We sell small air cylinder bodies to builders of assembly machines, who want to pick and place light parts with them.
We need a two-jaw pneumatic parallel gripper head, piston included, that fits this cylinder body and is exchanged as one unit.

1. Volume is 1,500 heads a year. Factory cost should stay near 90 euros.
2. Each finger closes with 20 N at 0.5 MPa, midway between the jaw screws. The payload is 0.2 kg, held by friction of 0.2 with a margin of four.
3. Each finger travels 4 mm nominal, both together about the centre, at 180 cycles a minute. The piston is throttled to about 60 mm/s.
4. It withstands 0.7 MPa in both directions, even when only one finger touches the work.
5. The cylinder body has a 14 H7 bore, free for 25 mm behind its flat face, and four M2.5 threads on 16 x 27.4 mm. It has ports for both sides of the piston. Fitters reach the screws from the front only, with a straight driver.
6. The cylinder body's magnetic switches sit 10 mm from the bore's axis and operate at 3 mT. They must tell open from closed.
7. Our jaws have 8 mm wide seats and two M3 screws 7 mm apart. Our brackets need two M3 threads 23.2 mm apart on both broad sides.
8. The head stays within 48 x 40 mm across and 52 mm ahead of the cylinder body's face, and weighs at most 120 g.
9. It works indoors in dry air, from -10 to 60 °C. Customers must be able to add a rubber dust cover later.
10. We are a small precision machining and grinding shop. Our hardening furnace cools in air only, and we can afford only simple press tools. Assembly is by hand.

# The design

**What 14 mm of bore can give**

The bore is fixed, so the force is too. Closing pulls the piston against the area left by a 6 mm rod: 154 - 28 = 126 mm², or 63 N at 0.5 MPa. I allow 8 N for seal drag, an estimate still to be tested. That leaves 55 N for two fingers that need 20 N each.

The payload follows from the grip: 2 x 20 N x 0.2 = 8 N of friction against 2 N of weight, a margin of four.

The hard load case is 0.7 MPa with one finger touching the work. That finger then takes both shares, up to 104 N opening and 85 N closing.

**Turning the pull sideways**

A 45° wedge is the simplest drive. With friction of 0.15 it passes on tan(45° - 8.5°) = 0.74 of each 27.4 N share, or 20.3 N. That leaves no reserve.

Two bell cranks slide less. Their pivots stand 7 mm either side of the rod, and their finger arms are 8 mm long. At mid-stroke, the weakest point, each finger gets 55 x 7/8 / 2 = 24 N. Friction at the 3 mm shaft and the 3 mm roller takes (36 + 27) N x 0.15 x 1.5 mm / 8 mm = 1.8 N, and at the nose in its slot 24 N x 0.15 x 1.36 mm / 8 mm = 0.6 N, so about 22 N remain. A 10 mm finger arm would give only 19 N before friction.

An even swing of 14.5° each way gives the finger 4 mm for 3.6 mm of piston stroke.

One cross roller in the rod's flat tongue drives both levers. Each lever's thin fork takes one end of the roller, one above the tongue and one below. The left lever is therefore the right one turned over. The cost aim favours this: one lever to program, grind and stock.

**Guiding a finger that is pushed off its line**

The lever pushes 25.4 mm behind the gripping point. On a plain slide 15 mm long, that couple presses on both ends about 10 mm apart. Friction becomes 0.15 x 2 x 25.4/10 = 0.76 of the grip, and 22 N of drive leaves about 12.5 N. A plain slide fails.

Recirculating carriages would work, but they need return paths and two bought guides per head. With only 4 mm of travel and a 90 euro aim, I grind the tracks straight into rail and finger and use 24 loose 2 mm balls. Each finger has two rows of six. A closed row is 12 mm long in a 15.1 mm track, so it has 3.1 mm of room for the 2 mm by which it lags its finger.

At the worst load the couple is 104 N x 25.4 mm = 2.6 N m. The end ball carries 2,640 x 5/140 / cos 45° = 133 N, against a static rating that I estimate at 280 N for tracks at 55 HRC. The Gothic arches have a radius of 1.04 mm and hold each ball at four points. Balls are picked by size for a light preload.

**Steel where it rolls, aluminium where it does not**

The body is 6061-T6, milled from flat bar and hard anodised. It weighs about 28 g; in steel it would weigh about 81 g and take the head to about 153 g, over the limit. Spigot, rod bore and both seal grooves are turned in one chucking, which keeps the piston's two guides in line.

Rail, fingers, levers and drive pins are stainless 420, which hardens in air as our furnace requires. They are milled or turned soft, then hardened and ground only where they locate or run.

The piston is turned from stainless 303. This is not magnetic, so it does not short the field of the magnet ring on its neck.

The four stop plates that keep the balls in are 0.4 mm stainless 304. At 6,000 a year, they justify a small two-station die.

**Joining finger to lever**

A pin milled in one with the finger would need a larger blank and a slot that is awkward to grind. I press in a separate drive pin instead. Flats on its head sit in a keyway along the slider's back, which keeps its slot square to the lever's nose.

The pin passes through a window in the rail's floor, and the window's inner end is the closing stop. The window leaves 0.4 mm beyond the open position, so there a urethane washer on the rod stops the stroke against the spigot.

**Sealing and sensing in the cylinder body**

The spigot is 13.96 mm in diameter and 5.5 mm long, with a gasket. A nitrile ring seals the rod and another the piston head. The front port must open 5.5 to 13.5 mm behind the face, which has to be confirmed. The head itself has no port, hose or cable.

The magnet is rubber-bonded NdFeB. I estimate more than 4.5 mT at the switches, and 1.5 mT or less one stroke away.

**Putting it together and taking it apart**

1. Rod seal, gasket and dowels go into the body.
2. The piston, with its rings and roller, enters from the rear. Tongue and roller pass the rod seal's 5.64 mm opening, and a 15° cone then spreads it.
3. The levers go in from the front and slide onto the roller. Their shafts are pressed in.
4. The rail is built up as a separate unit. Each finger gets its drive pin and inner stop plate and is laid in the channel. The balls roll in from the end, and the outer plate shuts them in.
5. The rail drops onto two dowels, one in a hole and one in a slot. Over 40 K the aluminium outgrows the steel by about 0.02 mm between them, and the slot lets it. Four M2.5 screws hold the rail from behind.

To exchange the head, the fitter shuts off the air, lets out by the hand release what the front port's check valve still traps, and removes four flange screws from the front. A 2 mm hex key clears the pad under the rail by 1.1 mm. To reach the levers, the head must come off first, because the rail's screws face the cylinder body.

**Check against the brief**

- **Cost:** not costed; machining times and bought parts have still to be priced against the 90 euros. One lever for both sides, loose balls and stamped plates serve it. The 1,500 a year suits bar work and one small die.
- **Grip:** to be tested. The sum gives about 22 N at mid-stroke, but it rests on an estimated seal drag and leaves out the drag of the preloaded balls.
- **Payload:** to be tested with the grip; at 20 N the margin is four.
- **Travel:** met, 4.0 mm nominal each.
- **Cycle rate:** met for time, since two strokes at 60 mm/s take 0.12 s of the 0.33 s available. Wear is to be tested.
- **0.7 MPa on one finger:** to be tested. The end ball carries 133 N, the blade's neck sees about 95 MPa and the drive pin's shank 104 N x 6.2 mm / 2.65 mm³ = about 240 MPa. The notches at both, and the lever's thin fork, have yet to be calculated.
- **Cylinder body:** met for bore, screws and driver. The piston reaches 21.2 mm deep, of 25 mm free. The front port's position is to be confirmed, and the four mounting screws are not part of the head.
- **Switches:** to be tested with the real ones.
- **Jaws and brackets:** met, with 8 mm wide blades and M3 at 7 mm and at 23.2 mm.
- **Size:** met, 42.4 x 35.2 mm across (limit 48 x 40) and 46.4 mm ahead of the face (limit 52).
- **Mass:** met by estimate, about 100 g of the 120 g allowed.
- **Temperature:** nitrile and urethane suit the range, as both serve from about -30 to 80 °C; cold drag is to be tested.
- **Dust cover:** to be tested. The blades have necks and the body's ends have grooves for one. The cover itself is not designed.
- **Shop limits:** met. The hardened pieces cool in air, and the only press tool is the small die.

Holding the part when the air fails is missed: the grip is lost, and a 0.2 kg part can then drop on the hand of someone reaching into the machine. Before release, and at a cost on top of the head's, a pilot-operated check valve with a hand release must be added at the cylinder body's front port, keep up with 180 cycles a minute and be shown to hold such a part with the air shut off. Which valve suits the port's thread and the room around it, and how the rear port's line feeds its pilot, have to be worked out with the cylinder body's maker. The model still lacks this valve and its hand release.

Three weak spots stay open. The closing stop is steel on steel, and an unthrottled stroke could strike it with an estimated 280 N; whether the drive pin's inner prong and press fit bear that blow must be worked out before release. Without a cover, nothing wipes the tracks, so the wear test has to run uncovered. The drive pin's hole has only 0.66 mm of wall to the inner stop plate's screw holes, so its press fit is held to 0.004 to 0.010 mm; the stress in that wall still needs a sum.

design.py (build123d, millimetres) builds the pieces and their assembly, and ends with product, the parts list, where each made piece names the folder of its shop programs. Its other words: bodies: what moves as one, the first standing still; joins: how the copies of a body hold; joints: a tree, each at 0 in the pose drawn; stops: copies that meet at the end of a range; loops: pins that close a linkage; order: each copy with the way it comes from, and how far; show: about six seconds of the product at work; stands: false if it is held, hung or bolted down; mounted: what a wall, door or bench holds; along: threaded on before the wire is fixed; part_of: the larger machine; yearly: how many are made in a year; spec: the ratings, loads, sizes and flows of such a product; turn: leaves its place by turning; drives: what moves each axis; tools: tool points with their payload; tolerances: datums, sizes and fits that matter, by piece.

FILE: design.py
"""Two-jaw pneumatic parallel gripping head: a piston rocks two bell cranks, which drive two fingers along a ball guide."""

from math import asin, cos, degrees, pi, radians, sin, tan

from build123d import *


# x runs along the rail, y along the piston toward the rear (0 at the rail's seat), z up.
AXIS_Z = 17.6
EDGE = 0.2
LEAD_IN = 0.3
DRILL_POINT = 140
REAM_STOCK = 0.2
PRESS, HARD_PRESS = 0.02, 0.01  # interference in ductile metal, and at most in hardened steel

# Threads: diameter, pitch, tap drill
M1_4 = (1.4, 0.3, 1.1)
M2_5 = (2.5, 0.45, 2.05)
M3 = (3, 0.5, 2.5)

# Linkage
PIVOT_X, PIVOT_Y = 7, 9.5
FINGER_STROKE = 4
NOSE_ARM = 8
SWING = degrees(asin(FINGER_STROKE / 2 / NOSE_ARM))
PISTON_STROKE = 2 * PIVOT_X * tan(radians(SWING))
OPEN_X = PIVOT_X + FINGER_STROKE / 2
ROLLER_Y = PIVOT_Y - PISTON_STROKE / 2
NOSE_Y = PIVOT_Y - NOSE_ARM * cos(radians(SWING))

# Body
PLATE_L, PLATE_T, BODY_H, PLATE_CHAMFER = 42.4, 7, 21.4, 0.8
BOOT_GROOVE_Y, BOOT_GROOVE_W, BOOT_GROOVE_DEPTH = 5.2, 1.2, 0.7
FLANGE_D, FLANGE_Y, FLANGE_T, FLANGE_BLEND = 36.6, 14.3, 2, 0.5
BODY_L = FLANGE_Y + FLANGE_T
TOP_NOTCH_Z, TOP_NOTCH_R, TOP_NOTCH_ANGLE = 15.4, 3, 64
SIDE_NOTCH_R, SIDE_NOTCH_ANGLE, LIP_CHAMFER = 2.75, 50, 0.5
EAR_PITCH_X, EAR_PITCH_Z = 16, 27.4  # four ISO 4762 M2.5 screws go straight into the host from the front, past the rail
SCREW_HOLE_D = 2.9  # ISO 273 medium clearance for M2.5
MOUNT_PITCH, MOUNT_Y = 23.2, 3.3
MOUNT_THREAD, MOUNT_DRILL = 5, 5.8  # depths, and the same pair underneath
CYLINDER_BORE = 14  # the host's H7 bore
SPIGOT_D, SPIGOT_L = CYLINDER_BORE - 0.04, 5.5
SPIGOT_END = BODY_L + SPIGOT_L
GASKET_Y, GASKET_ROOT, GASKET_CORD, GASKET_GROOVE = 19.5, 12.5, 1, 1.4
ROD_BORE = 6
ROD_SEAL_Y, ROD_SEAL_BORE, ROD_SEAL_CORD, ROD_SEAL_ROOT, ROD_SEAL_GROOVE = 19.2, 5.8, 1.5, 8.64, 2  # squeezed 10%; without the rod its bore is 5.64
POCKET_L, POCKET_W, POCKET_DEPTH, POCKET_LEAD_IN, ROD_RELIEF_D = 29.4, 5.2, 14.5, 0.4, 6.5
MOUTH_L, MOUTH_W, MOUTH_DEPTH = 30.6, 7.2, 4.5  # room for the jaws that hold a lever by its nose while it is fitted
SHAFT_D, SHAFT_L = 3, 20
DOWEL_D, DOWEL_L, DOWEL_PITCH, DOWEL_DEPTH, DOWEL_DRILL = 3, 8, 35.5, 5.2, 5.8
RAIL_SCREW_X, RAIL_SCREW_Z = 16.25, 7.25
RAIL_SCREW_L, COUNTERBORE_D, COUNTERBORE_Y = 8, 5, 5

# Guide rail
RAIL_L, RAIL_T, RAIL_H, RAIL_CHAMFER = 41, 7, 19.6, 0.7
CHANNEL_W, FLOOR_T, FLOOR_R = 9.2, 3.3, 0.5
PAD_X, PAD_L, PAD_H = -2.4, 24, 1.6  # flush with the lower lip, and clear of the lower ears' screws
PAD_ROOT_R = 1.1
MARK_Z, MARK_DEPTH = 7.6, 0.3
RAIL_THREAD, RAIL_DRILL = 3.8, 4.6
DOWEL_PLAY, DOWEL_SLOT_L = 0.03, 3.6  # the right dowel locates the rail; the left one, in a slot, only clocks it
BALL_D, BALLS_IN_ROW = 2, 6  # no play: the balls are picked by size for a light preload
RACE_Y, RACE_Z = -5.2, 4.3
ARCH_R, CONTACT_ANGLE = 0.52 * BALL_D, 45  # Gothic arches; at the worst load an end ball carries under half of its ISO 14728-2 static rating at 55 HRC

# Finger: its origin is where the drive pin enters the slider's back
SLIDER_Y = -3.6
SLIDER_IN, SLIDER_OUT, SLIDER_T, FINGER_W = -3.8, 11.3, 5.5, 8
BLADE_IN, BLADE_T, FINGER_L = 3.4, 5, 26.5
BLADE_OUT = BLADE_IN + BLADE_T
ROOT_R, SLIDER_CHAMFER, TIP_CHAMFER, FLANK_CHAMFER = 1, 0.5, 0.4, 0.3
NECK_Y, NECK_W, NECK_R, NECK_DEPTH = -10.7, 2.2, 0.75, 0.9
JAW_HOLE_TIP, JAW_HOLE_PITCH, JAW_HOLE_CHAMFER = 3, 7, 0.4
JAW_HOLES_Y = [JAW_HOLE_TIP + k * JAW_HOLE_PITCH - FINGER_L for k in range(2)]
PIN_HOLE_D = 3
KEYWAY_W, KEYWAY_DEPTH = 4, 0.8  # along the slider's back: it clocks the drive pin by the flats of its head
RACE_LEAD_IN, RACE_LEAD_ANGLE = 0.35, 30  # length and slope of the cone at each end of a raceway
RACE_MOUTH_R = BALL_D / 2 + RACE_LEAD_IN * tan(radians(RACE_LEAD_ANGLE))
BALL_PITCH = (SLIDER_OUT - SLIDER_IN + BALL_D) / (BALLS_IN_ROW + 1)  # the loose balls lie spread; closed up, a row has 3.1 of room to lag its finger by 2
PLATE_SCREW_Y, PLATE_SCREW_PITCH = -2.5, 4.2
PLATE_THREAD, PLATE_DRILL, PLATE_HOLE_CHAMFER = 1.85, 2.3, 0.1

# Stop plate: its origin lies between its holes
STOP_T, STOP_W, STOP_H, STOP_R = 0.4, 4, 7.2, 0.4
STOP_EAR_W, STOP_EAR_APEX, STOP_HOLE_D = 2, 4.7, 1.5
PAN_D, PAN_H, PLATE_SCREW_L = 2, 0.5, 1.8

# Drive pin: it has the finger's origin
PIN_SHANK_D, PIN_SHANK_L = PIN_HOLE_D + HARD_PRESS, 5.4
PIN_CENTRE_D = 1.4
PIN_FLATS, PIN_ROOT_R = KEYWAY_W - 0.02, 0.2
PIN_HEAD_D, PIN_HEAD_L, PIN_SLOT_W, PIN_SLOT_DEPTH = 5.5, 6.3, 2.8, 2.9
PIN_SLOT_R = 1  # at the root of each prong; the inner prong takes the closing blow
OVERTRAVEL = 0.4  # the bumper, not the window, ends the opening stroke
WINDOW_X, WINDOW_L, WINDOW_W = PIVOT_X + OVERTRAVEL / 2, FINGER_STROKE + PIN_HEAD_D + OVERTRAVEL, 6

# Lever
LEVER_T, HUB_R, LEVER_BORE = 5, 3, SHAFT_D + 0.03
NOSE_D, ARM_NECK_W, ARM_ROOT_W, LEVER_FILLET = PIN_SLOT_W - 0.08, 1.4, 4.8, 1.1
NOSE_T, NOSE_STEP = 3, 5
HEEL_R, HEEL_GAP = 2, 0.2  # with its heel on the pocket's floor and its fork home on the roller, a lever lies ready for its shaft
HEEL_Y = POCKET_DEPTH - PIVOT_Y - HEEL_GAP - HEEL_R
FORK_L, FORK_W, FORK_T, FORK_ROOT, FORK_CHAMFER = 8, 5.8, 1.3, 6.85, 0.5
ROLLER_D, ROLLER_L = 3, 5
FORK_SLOT = ROLLER_D + 0.04
FORK_ENTRY = 2.4  # how far a fork slides onto the roller

# Piston: its origin is the middle of the roller
ROD_D = ROD_BORE - 0.06  # the bore's hard coat takes 0.025 of this play
TONGUE_D, TONGUE_T, TONGUE_TIP, TONGUE_ROOT = 5.4, 2.2, -3, 4  # tongue, shoulders and roller pass the rod seal without touching it
ROD_LEAD_ANGLE = 15  # ISO 3601-2 lead-in
ROD_START = TONGUE_ROOT + EDGE + (ROD_D - TONGUE_D) / 2 / tan(radians(ROD_LEAD_ANGLE))
ROLLER_HOLE_CHAMFER = 0.1  # the roller's own corner leads it in, so that its seat stays long
BUMPER_D, BUMPER_BORE, BUMPER_T = 10, 5, 1
BUMPER_Y = SPIGOT_END - ROLLER_Y
COLLAR_Y, COLLAR_T = BUMPER_Y + BUMPER_T, 1
MAGNET_Y, MAGNET_BORE, MAGNET_T, MAGNET_SPLIT = COLLAR_Y + COLLAR_T, 8, 2, 0.2
MAGNET_GROOVE, BUMPER_GROOVE = MAGNET_T + 0.15, BUMPER_T + 0.15
PISTON_NECK_D = 10.5
HEAD_D, HEAD_Y, HEAD_L = CYLINDER_BORE - 0.1, 22.1, 4.1
SEAL_BORE, SEAL_CORD, SEAL_ROOT, SEAL_GROOVE = 10.6, 1.8, 10.8, 2.3  # ISO 3601 ring, drawn free; it is stretched 2% and squeezed 10% in the host's bore
SEAL_Y = HEAD_Y + HEAD_L / 2

# Output
WORK_MPA, MOST_MPA = 0.5, 0.7
GRIP_N = 20
PUSH_AREA = pi / 4 * CYLINDER_BORE**2
PULL_AREA = PUSH_AREA - pi / 4 * ROD_BORE**2
FINGER_SHARE = PIVOT_X / NOSE_ARM / cos(radians(SWING)) ** 3 / 2  # of the piston's force, at the ends of the stroke, without friction

ON_BASE = (Align.CENTER, Align.CENTER, Align.MIN)
UNDER_TOP = (Align.CENTER, Align.CENTER, Align.MAX)
FROM_CORNER = (Align.MIN, Align.MIN)
OUTWARD = (Align.MIN, Align.CENTER)
REARWARD = Rot(-90, 0, 0)


def across(y):
    """The plane square to the piston at y, facing the fingertips: sketch x is x, sketch y is z."""
    return Plane.XZ.offset(-y)


def bore(d, depth, chamfer=EDGE, through=False):
    """A hole from z = 0 down, chamfered at each mouth."""
    r = d / 2
    end = [(r, chamfer - depth), (r + chamfer, -depth)] if through else [(r, -depth)]
    with BuildPart(mode=Mode.PRIVATE) as hole:
        with BuildSketch(Plane.XZ):
            Polygon((0, 0), (0, -depth), *end[::-1], (r, -chamfer), (r + chamfer, 0), align=None)
        revolve(axis=Axis.Z)
    return hole.part


def blind_hole(d, depth, drill_d, drill_depth, chamfer=EDGE):
    """A tapped or reamed blind hole from z = 0 down, with its pilot hole and the drill's point."""
    r, pilot = d / 2, drill_d / 2
    point = drill_depth + pilot / tan(radians(DRILL_POINT / 2))
    with BuildPart(mode=Mode.PRIVATE) as hole:
        with BuildSketch(Plane.XZ):
            Polygon((0, 0), (0, -point), (pilot, -drill_depth), (pilot, -depth), (r, -depth), (r, -chamfer), (r + chamfer, 0), align=None)
        revolve(axis=Axis.Z)
    return hole.part


def notch(radius, angle, reach=8):
    """A round-bottomed V that opens toward +x."""
    half = radians(angle / 2)
    heel = (-radius * sin(half), radius * cos(half))
    lip = (heel[0] + reach * cos(half), heel[1] + reach * sin(half))
    with BuildSketch(mode=Mode.PRIVATE) as vee:
        with BuildLine():
            Polyline(heel, lip, (lip[0], -lip[1]), (heel[0], -heel[1]))
            ThreePointArc((heel[0], -heel[1]), (-radius, 0), heel)
        make_face()
    return vee.sketch


def flange_outline():
    """The round flange: a notch between each pair of ears, and one along each rail screw."""
    top, side = notch(TOP_NOTCH_R, TOP_NOTCH_ANGLE), notch(SIDE_NOTCH_R, SIDE_NOTCH_ANGLE)
    with BuildSketch(mode=Mode.PRIVATE) as outline:
        Circle(FLANGE_D / 2)
        with PolarLocations(TOP_NOTCH_Z, 2, start_angle=90):
            add(top, mode=Mode.SUBTRACT)
        with PolarLocations(0, 2):
            with Locations(*[Location((RAIL_SCREW_X, s * RAIL_SCREW_Z), s * SIDE_NOTCH_ANGLE / 2) for s in (1, -1)]):
                add(side, mode=Mode.SUBTRACT)
        chamfer([v for v in outline.vertices() if abs(v.X) > RAIL_SCREW_X + LIP_CHAMFER and abs(v.Y) > LIP_CHAMFER], LIP_CHAMFER)
    return outline.sketch


def make_body():
    flange = flange_outline()
    mount_hole = blind_hole(M3[0], MOUNT_THREAD, M3[2], MOUNT_DRILL)
    dowel_hole = blind_hole(DOWEL_D - PRESS, DOWEL_DEPTH, DOWEL_D - REAM_STOCK, DOWEL_DRILL, LEAD_IN)
    shaft_hole = bore(SHAFT_D - PRESS, BODY_H, through=True)
    ear_hole = bore(SCREW_HOLE_D, FLANGE_T, through=True)
    with BuildPart() as body:
        # Front plate, with a groove in each end for a dust boot
        with BuildSketch(across(0)) as plate:
            Rectangle(PLATE_L, BODY_H)
            chamfer(plate.vertices(), PLATE_CHAMFER)
        extrude(amount=-PLATE_T)
        chamfer(body.faces().sort_by(Axis.Y)[0].edges(), LEAD_IN)
        with Locations((PLATE_L / 2, BOOT_GROOVE_Y), (-PLATE_L / 2, BOOT_GROOVE_Y)):
            Box(2 * BOOT_GROOVE_DEPTH, BOOT_GROOVE_W, BODY_H, mode=Mode.SUBTRACT)
        # Barrel, whose two flats blend into the flange with its ears
        with BuildSketch(across(PLATE_T)):
            add(flange)
        extrude(amount=PLATE_T - BODY_L)
        with BuildSketch(Plane.YZ):
            with GridLocations(0, 2 * BODY_H, 1, 2):
                RectangleRounded(2 * FLANGE_Y, BODY_H, FLANGE_BLEND)
        extrude(amount=PLATE_L / 2, both=True, mode=Mode.SUBTRACT)
        with Locations(across(FLANGE_Y)):
            with GridLocations(EAR_PITCH_X, EAR_PITCH_Z, 2, 2):
                add(ear_hole, mode=Mode.SUBTRACT)
        # Spigot that closes the host's cylinder, and the rod's bore
        with BuildSketch(across(BODY_L)):
            Circle(SPIGOT_D / 2)
        extrude(amount=-SPIGOT_L)
        with BuildSketch(across(0)):
            Circle(ROD_BORE / 2)
        extrude(amount=-SPIGOT_END, mode=Mode.SUBTRACT)
        chamfer(body.faces().sort_by(Axis.Y)[-1].edges(), LEAD_IN)
        with BuildSketch():
            with Locations((GASKET_ROOT / 2, GASKET_Y)):
                Rectangle(GASKET_CORD, GASKET_GROOVE, align=OUTWARD)
            with Locations((0, ROD_SEAL_Y)):
                Rectangle(ROD_SEAL_ROOT / 2, ROD_SEAL_GROOVE, align=OUTWARD)
        revolve(axis=Axis.Y, mode=Mode.SUBTRACT)
        # Lever pocket, with its wider mouth and a lead-in
        with BuildSketch(across(0)):
            SlotOverall(MOUTH_L, MOUTH_W)
        extrude(amount=-MOUTH_DEPTH, mode=Mode.SUBTRACT)
        with BuildSketch(across(MOUTH_DEPTH)):
            SlotOverall(POCKET_L + 2 * POCKET_LEAD_IN, POCKET_W + 2 * POCKET_LEAD_IN)
        extrude(amount=-2 * POCKET_LEAD_IN, taper=45, mode=Mode.SUBTRACT)
        with BuildSketch(across(0)):
            SlotOverall(POCKET_L, POCKET_W)
            Circle(ROD_RELIEF_D / 2)
        extrude(amount=-POCKET_DEPTH, mode=Mode.SUBTRACT)
        # Rail screws and dowels
        with Locations(Pos(0, PLATE_T, 0) * REARWARD):
            with GridLocations(2 * RAIL_SCREW_X, 2 * RAIL_SCREW_Z, 2, 2):
                CounterBoreHole(SCREW_HOLE_D / 2, COUNTERBORE_D / 2, PLATE_T - COUNTERBORE_Y)
        with Locations(across(0)):
            with GridLocations(DOWEL_PITCH, 0, 2, 1):
                add(dowel_hole, mode=Mode.SUBTRACT)
        # Lever shafts, and the M3 holes of both broad faces
        with Locations((0, PIVOT_Y, BODY_H / 2)):
            with GridLocations(2 * PIVOT_X, 0, 2, 1):
                add(shaft_hole, mode=Mode.SUBTRACT)
        with Locations(*[Rot(0, turn, 0) * Pos(0, MOUNT_Y, BODY_H / 2) for turn in (0, 180)]):
            with GridLocations(MOUNT_PITCH, 0, 2, 1):
                add(mount_hole, mode=Mode.SUBTRACT)
    return body.part


def raceways():
    """Both tracks seen along the rail, about the point between them: two Gothic arches hold each ball at four points."""
    with BuildSketch(mode=Mode.PRIVATE) as track:
        Circle(BALL_D)
        for flank in PolarLocations(ARCH_R - BALL_D / 2, 4, start_angle=CONTACT_ANGLE).locations:
            with Locations(flank):
                Circle(ARCH_R, mode=Mode.INTERSECT)
    with BuildSketch(mode=Mode.PRIVATE) as tracks:
        with GridLocations(0, 2 * RACE_Z, 1, 2):
            add(track.sketch)
    return tracks.sketch


def rail_outline():
    """The rail with the pad on its underside, seen from the front."""
    with BuildSketch(mode=Mode.PRIVATE) as outline:
        Rectangle(RAIL_L, RAIL_H)
        chamfer(outline.vertices(), RAIL_CHAMFER)
        with Locations((PAD_X, -(RAIL_H + PAD_H) / 2)):
            Rectangle(PAD_L, PAD_H)
        fillet(outline.vertices().group_by(Axis.Y)[1].sort_by(Axis.X)[1:3], PAD_ROOT_R)
    return outline.sketch


def make_guide_rail():
    outline, tracks = rail_outline(), raceways()
    screw_hole = blind_hole(M2_5[0], RAIL_THREAD, M2_5[2], RAIL_DRILL)
    with BuildPart() as rail:
        extrude(across(0) * outline, amount=RAIL_T)
        # Hole and slot for the dowels
        with BuildSketch(across(0)):
            with Locations((DOWEL_PITCH / 2, 0)):
                Circle((DOWEL_D + DOWEL_PLAY) / 2)
            with Locations((-DOWEL_PITCH / 2, 0)):
                SlotOverall(DOWEL_SLOT_L, DOWEL_D + DOWEL_PLAY)
        extrude(amount=FLOOR_T, mode=Mode.SUBTRACT)
        faces = rail.faces().sort_by(Axis.Y)
        chamfer(faces[0].edges() + faces[-1].edges(), LEAD_IN)
        # Channel with its raceways and eased lips, and the line that marks the datum side
        with BuildSketch(Plane.YZ):
            with Locations((-RAIL_T, 0)):
                RectangleRounded(2 * (RAIL_T - FLOOR_T), CHANNEL_W, FLOOR_R)
            with Locations((RACE_Y, 0)):
                add(tracks)
            with Locations((-RAIL_T, CHANNEL_W / 2), (-RAIL_T, -CHANNEL_W / 2)):
                RegularPolygon(EDGE, 4)
            with Locations((-RAIL_T, MARK_Z)):
                RegularPolygon(MARK_DEPTH, 4)
        extrude(amount=RAIL_L / 2, both=True, mode=Mode.SUBTRACT)
        # Windows for the drive pins: their inner ends stop the closing fingers
        with BuildSketch(across(0)):
            with GridLocations(2 * WINDOW_X, 0, 2, 1):
                SlotOverall(WINDOW_L, WINDOW_W)
        extrude(amount=FLOOR_T, mode=Mode.SUBTRACT)
        # Screw holes in the back
        with Locations(REARWARD):
            with GridLocations(2 * RAIL_SCREW_X, 2 * RAIL_SCREW_Z, 2, 2):
                add(screw_hole, mode=Mode.SUBTRACT)
    return rail.part


def finger_outline(root_r=ROOT_R, stock=0):
    """Slider and blade, seen from above; the unground blank has stock on both jaw faces."""
    with BuildSketch(mode=Mode.PRIVATE) as outline:
        with Locations((SLIDER_IN, -SLIDER_T)):
            Rectangle(SLIDER_OUT - SLIDER_IN, SLIDER_T, align=FROM_CORNER)
        with Locations((BLADE_IN - stock, -FINGER_L)):
            Rectangle(BLADE_T + 2 * stock, FINGER_L - SLIDER_T, align=FROM_CORNER)
        fillet(outline.vertices().group_by(Axis.Y)[1].sort_by(Axis.X)[1:3], root_r)
        ends = outline.vertices().group_by(Axis.X)
        chamfer([end.sort_by(Axis.Y)[0] for end in (ends[0], ends[-1])], SLIDER_CHAMFER)
        chamfer(outline.vertices().group_by(Axis.Y)[0], TIP_CHAMFER + stock)
    return outline.sketch


def make_finger():
    outline, tracks = finger_outline(), raceways()
    jaw_hole = bore(M3[0], BLADE_T, JAW_HOLE_CHAMFER, through=True)
    pin_hole = bore(PIN_HOLE_D, SLIDER_T - KEYWAY_DEPTH, LEAD_IN)
    screw_hole = blind_hole(M1_4[0], PLATE_THREAD, M1_4[2], PLATE_DRILL, PLATE_HOLE_CHAMFER)
    with BuildPart() as finger:
        extrude(outline, amount=FINGER_W / 2, both=True)
        chamfer(finger.faces().filter_by(Axis.Z).edges(), FLANK_CHAMFER)
        # Neck round the blade for a dust boot, and the two raceways
        with BuildSketch():
            with Locations((BLADE_IN, NECK_Y), (BLADE_OUT, NECK_Y)):
                RectangleRounded(2 * NECK_DEPTH, NECK_W, NECK_R)
        extrude(amount=FINGER_W, both=True, mode=Mode.SUBTRACT)
        with BuildSketch(Plane.YZ):
            with Locations((NECK_Y, 0)):
                with GridLocations(0, FINGER_W, 1, 2):
                    RectangleRounded(NECK_W, 2 * NECK_DEPTH, NECK_R)
            with Locations((RACE_Y - SLIDER_Y, 0)):
                add(tracks)
        extrude(amount=SLIDER_OUT, both=True, mode=Mode.SUBTRACT)
        # Two M3 holes for the user's jaw
        with Locations(Plane.YZ.offset(BLADE_OUT)):
            with Locations(*[(y, 0) for y in JAW_HOLES_Y]):
                add(jaw_hole, mode=Mode.SUBTRACT)
        # Lead-ins of the raceways, and the drive pin's keyway with its own
        with Locations(*slider_ends()):
            with Locations(*[(RACE_Y - SLIDER_Y - PLATE_SCREW_Y, s * RACE_Z) for s in (1, -1)]):
                Cone(0, RACE_MOUTH_R, RACE_MOUTH_R / tan(radians(RACE_LEAD_ANGLE)), align=UNDER_TOP, mode=Mode.SUBTRACT)
        with BuildSketch(Plane.YZ):
            Rectangle(2 * KEYWAY_DEPTH, KEYWAY_W)
            with GridLocations(0, KEYWAY_W, 1, 2):
                RegularPolygon(EDGE, 4)
        extrude(amount=SLIDER_OUT, both=True, mode=Mode.SUBTRACT)
        # Drive pin, and the stop plates' screws
        with Locations(Pos(0, -KEYWAY_DEPTH, 0) * REARWARD):
            add(pin_hole, mode=Mode.SUBTRACT)
        with Locations(*slider_ends()):
            with GridLocations(0, PLATE_SCREW_PITCH, 1, 2):
                add(screw_hole, mode=Mode.SUBTRACT)
    return finger.part


def slider_ends():
    """The stop plates' seats on a finger, inner then outer."""
    return [Plane((x, PLATE_SCREW_Y, 0), x_dir=(0, 1, 0), z_dir=(way, 0, 0)).location for x, way in ((SLIDER_IN, -1), (SLIDER_OUT, 1))]


def stop_plate_corners():
    """Corners of the stop plate, anticlockwise; its two ears pass between the rail's lips, and reach past the balls' centres."""
    ear = RACE_Y - SLIDER_Y - PLATE_SCREW_Y
    slope = (STOP_EAR_APEX - STOP_H / 2) / (STOP_EAR_W / 2)
    upper = [(STOP_W / 2, STOP_EAR_APEX - slope * (STOP_W / 2 - ear)), (ear, STOP_EAR_APEX), (ear - STOP_EAR_W / 2, STOP_H / 2), (-STOP_W / 2, STOP_H / 2)]
    return upper + [(x, -y) for x, y in upper[::-1]]


def make_stop_plate():
    with BuildPart() as plate:
        with BuildSketch() as blank:
            Polygon(*stop_plate_corners(), align=None)
            fillet(blank.vertices(), STOP_R)
            with GridLocations(0, PLATE_SCREW_PITCH, 1, 2):
                Circle(STOP_HOLE_D / 2, mode=Mode.SUBTRACT)
        extrude(amount=STOP_T)
    return plate.part


def make_drive_pin():
    with BuildPart() as pin:
        with BuildSketch() as section:
            with Locations((0, -KEYWAY_DEPTH)):
                Rectangle(PIN_HEAD_D / 2, KEYWAY_DEPTH + PIN_HEAD_L, align=FROM_CORNER)
            Rectangle(PIN_SHANK_D / 2, PIN_SHANK_L, align=(Align.MIN, Align.MAX))
            fillet(section.vertices().sort_by_distance((PIN_SHANK_D / 2, -KEYWAY_DEPTH))[0], PIN_ROOT_R)
        revolve(axis=Axis.Y)
        ends = pin.faces().sort_by(Axis.Y)
        chamfer(ends[0].edges() + ends[-1].edges(), LEAD_IN)
        with Locations(across(-PIN_SHANK_L)):
            Cone(0, PIN_CENTRE_D / 2, PIN_CENTRE_D / 2, align=UNDER_TOP, mode=Mode.SUBTRACT)
        # Two flats, square to the slot, by which the pin is gripped and keyed
        with Locations(*[Rot(0, turn, 0) * Pos(0, 0, PIN_FLATS / 2) for turn in (0, 180)]):
            Box(PIN_HEAD_D, 2 * PIN_HEAD_L, PIN_HEAD_D, align=ON_BASE, mode=Mode.SUBTRACT)
        # Slot for the lever's nose, with a lead-in
        with BuildSketch():
            with Locations((0, PIN_HEAD_L)):
                RectangleRounded(PIN_SLOT_W, 2 * PIN_SLOT_DEPTH, PIN_SLOT_R)
                RegularPolygon(PIN_SLOT_W / 2 + LEAD_IN, 4)
        extrude(amount=PIN_HEAD_D, both=True, mode=Mode.SUBTRACT)
    return pin.part


def lever_outline():
    """The bell crank about its pivot, before the fork is slotted: nose toward -y, fork toward -x, heel toward +y."""
    with BuildSketch(mode=Mode.PRIVATE) as outline:
        Circle(HUB_R)
        Polygon((-ARM_ROOT_W / 2, 0), (-ARM_NECK_W / 2, -NOSE_ARM), (ARM_NECK_W / 2, -NOSE_ARM), (ARM_ROOT_W / 2, 0), align=None)
        with Locations((0, -NOSE_ARM)):
            Circle(NOSE_D / 2)
        Rectangle(FORK_L, FORK_W, align=(Align.MAX, Align.CENTER))
        with Locations((0, HEEL_Y)):
            Circle(HEEL_R)
        corners = [v for v in outline.edges().filter_by(GeomType.LINE).vertices() if v.X > -FORK_ROOT]
        fillet(corners + [v for v in outline.vertices() if EDGE < v.Y < HEEL_Y - EDGE], LEVER_FILLET)
        chamfer(outline.vertices().group_by(Axis.X)[0], FORK_CHAMFER)
    return outline.sketch


def make_lever():
    outline = lever_outline()
    pivot_hole = bore(LEVER_BORE, LEVER_T, LEAD_IN, through=True)
    with BuildPart() as lever:
        extrude(outline, amount=LEVER_T / 2, both=True)
        # The nose is thinned, to lie within the drive pin's slot
        with Locations(*[Rot(0, turn, 0) * Pos(0, -NOSE_STEP, NOSE_T / 2) for turn in (0, 180)]):
            Box(2 * HUB_R, NOSE_ARM, LEVER_T, align=(Align.CENTER, Align.MAX, Align.MIN), mode=Mode.SUBTRACT)
        # The fork lies beside the rod's tongue; its tips are chamfered to ride onto the tongue and the roller
        with Locations((-HUB_R, 0, LEVER_T / 2 - FORK_T)):
            Box(FORK_L, 4 * HUB_R, LEVER_T, align=(Align.MAX, Align.CENTER, Align.MAX), mode=Mode.SUBTRACT)
        with BuildSketch(Plane.XZ):
            with Locations((-FORK_L, LEVER_T / 2 - FORK_T)):
                RegularPolygon(FORK_CHAMFER, 4)
        extrude(amount=FORK_W, both=True, mode=Mode.SUBTRACT)
        with BuildSketch():
            SlotCenterPoint((-FORK_L, 0), (-FORK_ROOT, 0), FORK_SLOT)
            with Locations((-FORK_L, 0)):
                RegularPolygon(FORK_SLOT / 2 + LEAD_IN, 4)
        extrude(amount=LEVER_T, mode=Mode.SUBTRACT)
        with Locations((0, 0, LEVER_T / 2)):
            add(pivot_hole, mode=Mode.SUBTRACT)
    return lever.part


def make_piston():
    with BuildPart() as piston:
        with BuildSketch() as section:
            for d, start in ((TONGUE_D, TONGUE_TIP), (PISTON_NECK_D, COLLAR_Y), (HEAD_D, HEAD_Y)):
                with Locations((0, start)):
                    Rectangle(d / 2, HEAD_Y + HEAD_L - start, align=FROM_CORNER)
            chamfer([level.sort_by(Axis.X)[-1] for level in section.vertices().group_by(Axis.Y)], LEAD_IN)
            # The rod rises from the tongue on an unbroken cone, which opens the rod seal
            Polygon((TONGUE_D / 2, TONGUE_ROOT + EDGE), (ROD_D / 2, ROD_START), (ROD_D / 2, COLLAR_Y), (TONGUE_D / 2, COLLAR_Y), align=None)
            # Grooves for the seal, and for the magnet and bumper
            for root, start, width in ((SEAL_ROOT, SEAL_Y - SEAL_GROOVE / 2, SEAL_GROOVE), (MAGNET_BORE, MAGNET_Y, MAGNET_GROOVE), (BUMPER_BORE, COLLAR_Y - BUMPER_GROOVE, BUMPER_GROOVE)):
                with Locations((root / 2, start)):
                    Rectangle(HEAD_D, width, align=FROM_CORNER, mode=Mode.SUBTRACT)
        revolve(axis=Axis.Y)
        # Tongue with the roller's hole
        with Locations(*[Rot(0, turn, 0) * Pos(0, TONGUE_ROOT, TONGUE_T / 2) for turn in (0, 180)]):
            Box(ROD_BORE, TONGUE_ROOT - TONGUE_TIP, ROD_BORE, align=(Align.CENTER, Align.MAX, Align.MIN), mode=Mode.SUBTRACT)
        with Locations((0, 0, TONGUE_T / 2)):
            add(bore(ROLLER_D - PRESS, TONGUE_T, ROLLER_HOLE_CHAMFER), mode=Mode.SUBTRACT)
    return piston.part


# Bought parts


def make_o_ring(inside, cord):
    with BuildPart() as ring:
        Torus((inside + cord) / 2, cord / 2)
    return ring.part


def make_flat_ring(outside, inside, thickness, split=0):
    with BuildPart() as ring:
        Cylinder(outside / 2, thickness, align=ON_BASE)
        Hole(inside / 2)
        if split:
            Box(outside, split, thickness, align=(Align.MIN, Align.CENTER, Align.MIN), mode=Mode.SUBTRACT)
    return ring.part


def make_dowel(d, length):
    """A dowel pin or a bearing roller."""
    with BuildPart() as dowel:
        Cylinder(d / 2, length, align=ON_BASE)
        chamfer(dowel.edges().filter_by(GeomType.CIRCLE), d / 10)
    return dowel.part


def make_guide_ball():
    with BuildPart() as ball:
        Sphere(BALL_D / 2)
    return ball.part


def make_rail_screw():
    """ISO 4762 M2.5."""
    head_d, head_h, key, socket = 4.5, 2.5, 2, 1.4
    with BuildPart() as screw:
        Cylinder(head_d / 2, head_h, align=ON_BASE)
        Cylinder(M2_5[0] / 2, RAIL_SCREW_L, align=UNDER_TOP)
        rims = screw.edges().filter_by(GeomType.CIRCLE).sort_by(Axis.Z)
        chamfer([rims[0], rims[-1]], 0.25)
        with BuildSketch(Plane.XY.offset(head_h)):
            RegularPolygon(key / 2, 6, major_radius=False)
        extrude(amount=-socket, mode=Mode.SUBTRACT)
    return screw.part


def make_plate_screw():
    """JCIS 10-70 No. 0 pan head, M1.4, with a cross recess."""
    recess_l, recess_w, recess_depth = 1.4, 0.35, 0.7
    with BuildPart() as screw:
        Cylinder(PAN_D / 2, PAN_H, align=ON_BASE)
        Cylinder(M1_4[0] / 2, PLATE_SCREW_L, align=UNDER_TOP)
        fillet(screw.edges().sort_by(Axis.Z)[-1], 0.3)
        chamfer(screw.edges().sort_by(Axis.Z)[0], EDGE)
        for plane in (Plane.XZ, Plane.YZ):
            with BuildSketch(plane):
                Polygon((recess_l / 2, PAN_H), (-recess_l / 2, PAN_H), (-recess_w / 2, PAN_H - recess_depth), (recess_w / 2, PAN_H - recess_depth), align=None)
            extrude(amount=recess_w / 2, both=True, mode=Mode.SUBTRACT)
    return screw.part


if __name__ == "__main__":
    centre = Pos(0, 0, AXIS_Z)
    sides = [centre, centre * Rot(0, 180, 0)]
    sliders = [side * Pos(OPEN_X, SLIDER_Y, 0) for side in sides]
    seats = [slider * end for slider in sliders for end in slider_ends()]
    rod = centre * Pos(0, ROLLER_Y, 0)
    rows = [Pos(OPEN_X + SLIDER_IN - BALL_D / 2 + (k + 1) * BALL_PITCH, RACE_Y, s * RACE_Z) for s in (1, -1) for k in range(BALLS_IN_ROW)]

    finger, lever, drive_pin, stop_plate = make_finger(), make_lever(), make_drive_pin(), make_stop_plate()
    guide_ball, plate_screw, rail_screw = make_guide_ball(), make_plate_screw(), make_rail_screw()
    shaft, dowel = make_dowel(SHAFT_D, SHAFT_L), make_dowel(DOWEL_D, DOWEL_L)

    assembly = Compound(children=[
        centre * make_body(),  # Body-1
        centre * make_guide_rail(),  # Guide rail-1
        rod * make_piston(),  # Piston-1
        *[side * Pos(PIVOT_X, PIVOT_Y, 0) * Rot(0, 0, SWING) * lever for side in sides],  # Lever
        *[slider * finger for slider in sliders],  # Finger
        *[slider * drive_pin for slider in sliders],  # Drive pin
        *[seat * stop_plate for seat in seats],  # Stop plate
        *[seat * Pos(0, s * PLATE_SCREW_PITCH / 2, STOP_T) * plate_screw for seat in seats for s in (1, -1)],  # Plate screw
        *[side * place * guide_ball for side in sides for place in rows],  # Guide ball
        *[side * Pos(RAIL_SCREW_X, COUNTERBORE_Y, s * RAIL_SCREW_Z) * REARWARD * rail_screw for side in sides for s in (1, -1)],  # Rail screw
        *[side * Pos(DOWEL_PITCH / 2, DOWEL_DEPTH - DOWEL_L, 0) * REARWARD * dowel for side in sides],  # Rail dowel
        *[centre * Pos(s * PIVOT_X, PIVOT_Y, BODY_H / 2 - SHAFT_L) * shaft for s in (1, -1)],  # Lever shaft
        rod * Pos(0, 0, -ROLLER_L / 2) * make_dowel(ROLLER_D, ROLLER_L),  # Rod roller-1
        rod * Pos(0, SEAL_Y, 0) * REARWARD * make_o_ring(SEAL_BORE, SEAL_CORD),  # Piston seal-1
        rod * Pos(0, MAGNET_Y, 0) * REARWARD * make_flat_ring(PISTON_NECK_D, MAGNET_BORE, MAGNET_T, MAGNET_SPLIT),  # Magnet ring-1
        rod * Pos(0, BUMPER_Y, 0) * REARWARD * make_flat_ring(BUMPER_D, BUMPER_BORE, BUMPER_T),  # Bumper-1
        centre * Pos(0, ROD_SEAL_Y, 0) * REARWARD * make_o_ring(ROD_SEAL_BORE, ROD_SEAL_CORD),  # Rod seal-1
        centre * Pos(0, GASKET_Y, 0) * REARWARD * make_o_ring(GASKET_ROOT, GASKET_CORD),  # Head gasket-1
    ])


def copies(name, count, side=0):
    """The names of a piece's copies on the right (0) or left (1) side."""
    return [f"{name}-{side * count + k + 1}" for k in range(count)]


def finger_copies(side):
    return copies("Finger", 1, side) + copies("Drive pin", 1, side) + copies("Stop plate", 2, side) + copies("Plate screw", 4, side) + copies("Guide ball", 2 * BALLS_IN_ROW, side)


def finger_steps(side):
    """A finger gets its drive pin and inner plate, is gauged for its balls and laid between the rail's lips.
    The balls are laid in the rail's raceways beyond it and rolled under its lead-ins; the outer plate shuts them in."""
    out, inward = [1 - 2 * side, 0, 0], [2 * side - 1, 0, 0]
    plates, screws, balls = copies("Stop plate", 2, side), copies("Plate screw", 4, side), copies("Guide ball", 2 * BALLS_IN_ROW, side)
    return [
        {"group": f"slider {side + 1}", "steps": [
            {"put": copies("Finger", 1, side)},
            {"put": copies("Drive pin", 1, side), "from": [0, 1, 0], "travel": 8},
            {"put": plates[:1], "from": inward, "travel": 6},
            {"put": screws[:2], "from": inward, "travel": 6}]},
        {"put": [f"@slider {side + 1}"], "from": [0, -1, 0], "travel": 14},
        *[{"put": balls[k::BALLS_IN_ROW], "from": out, "travel": 20} for k in range(BALLS_IN_ROW)],
        {"put": plates[1:], "from": out, "travel": 6},
        {"put": screws[2:], "from": out, "travel": 6},
    ]


def fork_way(s):
    """Along the fork's slot, from the roller toward the right (1) or left (-1) pivot."""
    return [s * cos(radians(SWING)), sin(radians(SWING)), 0]


def grip_point(s):
    """On the right (1) or left (-1) blade's inner face, between its holes."""
    return [s * (OPEN_X + BLADE_IN), SLIDER_Y + sum(JAW_HOLES_Y) / 2, AXIS_Z]


def ground_races(y, way):
    """Limits of both raceways, close enough for the balls' grades; way: 1 for the rail's, -1 for a finger's."""
    across_race, into_race = (BALL_D / 2 * f(radians(CONTACT_ANGLE)) for f in (sin, cos))
    return [{"at": [0, y + across_race, s * (RACE_Z + way * into_race)], "position": 0.01, "ra": 0.2} for s in (1, -1)]


HANDS = (("right", 1), ("left", -1))
HARD_STAINLESS = "stainless steel 420"
BEARING_STEEL = "bearing steel 100Cr6"

product = {
    "name": "Two-jaw pneumatic parallel gripper head",
    "yearly": 1500,
    "pieces": {
        "Body": {"folder": "body", "material": "aluminium 6061-T6", "finish": "aluminium"},
        "Guide rail": {"folder": "guide_rail", "material": HARD_STAINLESS, "finish": "stainless steel"},
        "Finger": {"folder": "finger", "material": HARD_STAINLESS, "finish": "stainless steel"},
        "Lever": {"folder": "lever", "material": HARD_STAINLESS, "finish": "stainless steel"},
        "Drive pin": {"folder": "drive_pin", "material": HARD_STAINLESS, "finish": "stainless steel"},
        "Piston": {"folder": "piston", "material": "stainless steel 303", "finish": "stainless steel"},
        "Stop plate": {"folder": "stop_plate", "material": "stainless steel 304", "finish": "stainless steel"},
        "Plate screw": {"bought": "JCIS 10-70 No. 0 pan head screw M1.4x1.8, stainless, thread lock", "material": "stainless steel 304", "finish": "stainless steel",
                        "threads": [{"male": True, "d": M1_4[0], "pitch": M1_4[1], "from": [0, 0, 0], "to": [0, 0, -PLATE_SCREW_L]}]},
        "Rail screw": {"bought": "ISO4762 M2.5x8"},  # 0.7 N m, with thread lock
        "Rail dowel": {"bought": "ISO2338 3x8"},
        "Lever shaft": {"bought": "hardened and ground dowel pin ISO 8734 3 m6 x 20", "material": BEARING_STEEL, "finish": "steel"},
        "Rod roller": {"bought": "hardened and ground bearing roller DIN 5402-1 3 x 5", "material": BEARING_STEEL, "finish": "steel"},  # fast in the rod: the forks slide on it
        "Guide ball": {"bought": "BALL 2", "material": BEARING_STEEL, "finish": "chrome"},  # ISO 3290 G10, stocked in steps of 0.002
        "Piston seal": {"bought": "ORING 10.6x1.8", "material": "rubber NBR"},
        "Rod seal": {"bought": "ORING 5.8x1.5", "material": "rubber NBR"},
        "Head gasket": {"bought": "ORING 12.5x1", "material": "rubber NBR"},
        "Bumper": {"bought": "urethane bumper washer 10 x 5 x 1, 90 Shore A", "material": "TPU", "finish": "#c9a45c rubber"},
        "Magnet ring": {"bought": "split rubber-bonded NdFeB magnet ring 10.5 x 8 x 2, Br 0.55 T, magnetised axially", "material": "rubber NBR", "finish": "dark grey rubber", "grams": 0.4},  # NdFeB in nitrile, which reaches the host's switches from the slim neck
    },
    "bodies": {
        "frame": ["Body-1", "Guide rail-1"],
        "piston": ["Piston-1", "Rod roller-1", "Piston seal-1", "Magnet ring-1", "Bumper-1"],
        "right lever": ["Lever-1"],
        "left lever": ["Lever-2"],
        "right finger": finger_copies(0),
        "left finger": finger_copies(1),
    },
    "joins": [
        *[[pin, "Body-1", "press"] for pin in copies("Lever shaft", 2) + copies("Rail dowel", 2)],
        *[[pin, finger, "press"] for pin, finger in zip(copies("Drive pin", 2), copies("Finger", 2))],
        ["Rod roller-1", "Piston-1", "press"],
    ],
    "joints": [
        {"name": "piston", "type": "slide", "on": "frame", "moves": "piston", "at": [0, BODY_L, AXIS_Z], "axis": [0, 1, 0], "range": [0, PISTON_STROKE]},
        *[{"name": f"{hand} lever", "type": "hinge", "on": "frame", "moves": f"{hand} lever",
           "at": [s * PIVOT_X, PIVOT_Y, AXIS_Z], "axis": [0, 0, -s], "range": [0, 2 * SWING]} for hand, s in HANDS],
        *[{"name": f"{hand} finger", "type": "slide", "on": "frame", "moves": f"{hand} finger",
           "at": [s * OPEN_X, RACE_Y, AXIS_Z], "axis": [-s, 0, 0], "range": [0, FINGER_STROKE]} for hand, s in HANDS],
    ],
    "loops": [
        *[{"between": [f"{hand} lever", "piston"], "type": "slot", "at": [0, ROLLER_Y, AXIS_Z], "axis": [0, 0, 1], "along": fork_way(s)} for hand, s in HANDS],
        *[{"between": [f"{hand} finger", f"{hand} lever"], "type": "slot", "at": [s * OPEN_X, NOSE_Y, AXIS_Z], "axis": [0, 0, 1], "along": [0, 1, 0]} for hand, s in HANDS],
    ],
    "stops": [
        {"joint": "piston", "at": 0, "between": ["Bumper-1", "Body-1"]},
        {"joint": "piston", "at": PISTON_STROKE, "between": ["Drive pin-1", "Guide rail-1"]},  # or the left pin; either side alone bears the piston's pull and blow
    ],
    # Barrel, ports and switches belong to the host, so the head has no air passage and no cable
    "drives": [{"joint": "piston", "by": ["Body-1", "Piston-1"], "rated": round(WORK_MPA * PULL_AREA), "peak": round(MOST_MPA * PULL_AREA), "speed": 60}],
    "tools": [{"on": "Finger-1", "at": grip_point(1), "payload_kg": 0.2}],
    "order": [
        {"put": ["Body-1"]},
        {"put": ["Rod seal-1"], "from": [0, 1, 0], "travel": 8},  # it is folded to pass the bore
        {"put": ["Head gasket-1"], "from": [0, 1, 0], "travel": 8},
        {"put": copies("Rail dowel", 2), "from": [0, -1, 0], "travel": 8},
        {"group": "piston", "steps": [
            {"put": ["Piston-1"]},
            {"put": ["Piston seal-1"], "from": [0, 1, 0], "travel": 8},
            {"put": ["Magnet ring-1"], "from": [0, -1, 0], "travel": 25},  # its split opens over the collar
            {"put": ["Bumper-1"], "from": [0, -1, 0], "travel": 22},
            {"put": ["Rod roller-1"], "from": [0, 0, 1], "travel": 10}]},
        {"put": ["@piston"], "from": [0, 1, 0], "travel": 22},  # greased; the first thing to touch the rod seal is the cone
        *[{"put": [f"Lever-{k + 1}"], "turn": {"at": [0, ROLLER_Y, AXIS_Z], "axis": [0, 0, -s], "angle": SWING}, "path": [[s * FORK_ENTRY, 0, 0], [0, -18, 0]]} for k, (hand, s) in enumerate(HANDS)],
        {"put": copies("Lever shaft", 2), "from": [0, 0, 1], "travel": 25},
        {"group": "guide", "steps": [{"put": ["Guide rail-1"]}, *finger_steps(0), *finger_steps(1)]},
        {"put": ["@guide"], "from": [0, -1, 0], "travel": 15},
        {"put": copies("Rail screw", 4), "from": [0, 1, 0], "travel": 25},
    ],
    "show": [
        {"move": {"piston": PISTON_STROKE}, "seconds": 1.4},
        {"move": {"piston": 0}, "seconds": 1.4},
        {"move": {"piston": PISTON_STROKE}, "seconds": 0.5},
        {"move": {"piston": PISTON_STROKE}, "seconds": 1},
        {"move": {"piston": 0}, "seconds": 0.5},
        {"move": {"piston": PISTON_STROKE}, "seconds": 0.5},
        {"move": {"piston": 0}, "seconds": 0.5},
    ],
    "stands": False,
    "mounted": ["Body-1"],
    "part_of": "pneumatic gripper's cylinder body",
    "spec": {
        "grams": 100,
        "celsius": [-10, 60],
        "work": [{"drive": "piston", "by": "fluid", "out": f"{hand} finger", "travel": FINGER_STROKE, "newtons": GRIP_N, "rated": round(WORK_MPA * PULL_AREA)} for hand, s in HANDS],
        # Gripping from outside and from inside at full pressure; work that is held off centre puts both shares on one finger
        "loads": [{"on": f"Finger-{k + 1}", "newtons": round(2 * FINGER_SHARE * MOST_MPA * area), "way": [way * s, 0, 0], "at": grip_point(s)}
                  for k, (hand, s) in enumerate(HANDS) for area, way in ((PULL_AREA, 1), (PUSH_AREA, -1))],
        "mates": [["Finger-1", "M3"], ["Finger-2", "M3"], ["Body-1", "M3"]],
    },
    "tolerances": {
        "Body": {"general": "ISO 2768-fH", "datums": [[0, 0, RAIL_SCREW_Z], [0, BODY_L, 0]], "features": [
            {"at": [0, BODY_L, 0], "d": ROD_BORE, "size": "H7"},  # before the hard coat
            {"at": [0, ROD_SEAL_Y, ROD_SEAL_ROOT / 2], "size": [-0.02, 0.02]},
            {"at": [0, BODY_L + 1, SPIGOT_D / 2], "size": "h8"},
            {"at": [PIVOT_X, POCKET_DEPTH, 0], "place": 0.05},
            *[{"at": [s * PIVOT_X, PIVOT_Y, k * BODY_H / 4], "size": "H7", "position": 0.04} for s in (1, -1) for k in (1, -1)],
            *[{"at": [s * DOWEL_PITCH / 2, DOWEL_DEPTH / 2, 0], "size": "H7", "position": 0.02} for s in (1, -1)]]},
        "Guide rail": {"general": "ISO 2768-fH", "datums": [[0, 0, RAIL_SCREW_Z], [DOWEL_PITCH / 2, -FLOOR_T / 2, 0]], "features": [
            {"at": [DOWEL_PITCH / 2, -FLOOR_T / 2, 0], "size": "H7"},
            *[{"at": [-DOWEL_PITCH / 2, -FLOOR_T / 2, s * (DOWEL_D + DOWEL_PLAY) / 2], "place": 0.008} for s in (1, -1)],
            *[{"at": [s * (WINDOW_X - WINDOW_L / 2), -FLOOR_T / 2, 0], "size": [-0.02, 0.02], "position": 0.04} for s in (1, -1)],
            *ground_races(RACE_Y, 1)]},
        "Piston": {"general": "ISO 2768-fH", "features": [
            {"at": [ROLLER_D / 2 - PRESS / 2, 0, 0], "size": "H7", "position": 0.04},
            {"at": [0, BUMPER_Y / 2, ROD_D / 2], "size": "h7", "ra": 0.4},
            *[{"at": [0, y, HEAD_D / 2], "size": "h8"} for y in (HEAD_Y + 2 * LEAD_IN, HEAD_Y + HEAD_L - 2 * LEAD_IN)],
            {"at": [0, SEAL_Y, SEAL_ROOT / 2], "size": [-0.02, 0.02]}]},
        "Finger": {"general": "ISO 2768-fH", "features": [
            {"at": [0, -SLIDER_T / 2, 0], "d": PIN_HOLE_D, "size": [0, 0.003]},
            *[{"at": [PIN_HOLE_D, -(KEYWAY_DEPTH + EDGE) / 2, s * KEYWAY_W / 2], "place": 0.004} for s in (1, -1)],
            *ground_races(RACE_Y - SLIDER_Y, -1)]},
        "Drive pin": {"general": "ISO 2768-fH", "features": [
            {"at": [0, -PIN_SHANK_L / 2, PIN_SHANK_D / 2], "size": [-0.003, 0]},  # 0.004 to 0.01 tight
            *[{"at": [0, 0, s * PIN_FLATS / 2], "place": 0.004} for s in (1, -1)],
            *[{"at": [s * PIN_SLOT_W / 2, PIN_HEAD_L - PIN_SLOT_DEPTH / 2, 0], "place": 0.01} for s in (1, -1)]]},
        "Lever": {"general": "ISO 2768-fH", "features": [
            {"at": [0, 0, 0], "d": LEVER_BORE, "size": "H7", "ra": 0.4},
            {"at": [0, -NOSE_ARM - NOSE_D / 2, 0], "size": [-0.02, 0.02]},
            *[{"at": [-PIVOT_X, s * FORK_SLOT / 2, (LEVER_T - FORK_T) / 2], "place": 0.01} for s in (1, -1)]]},
    },
}
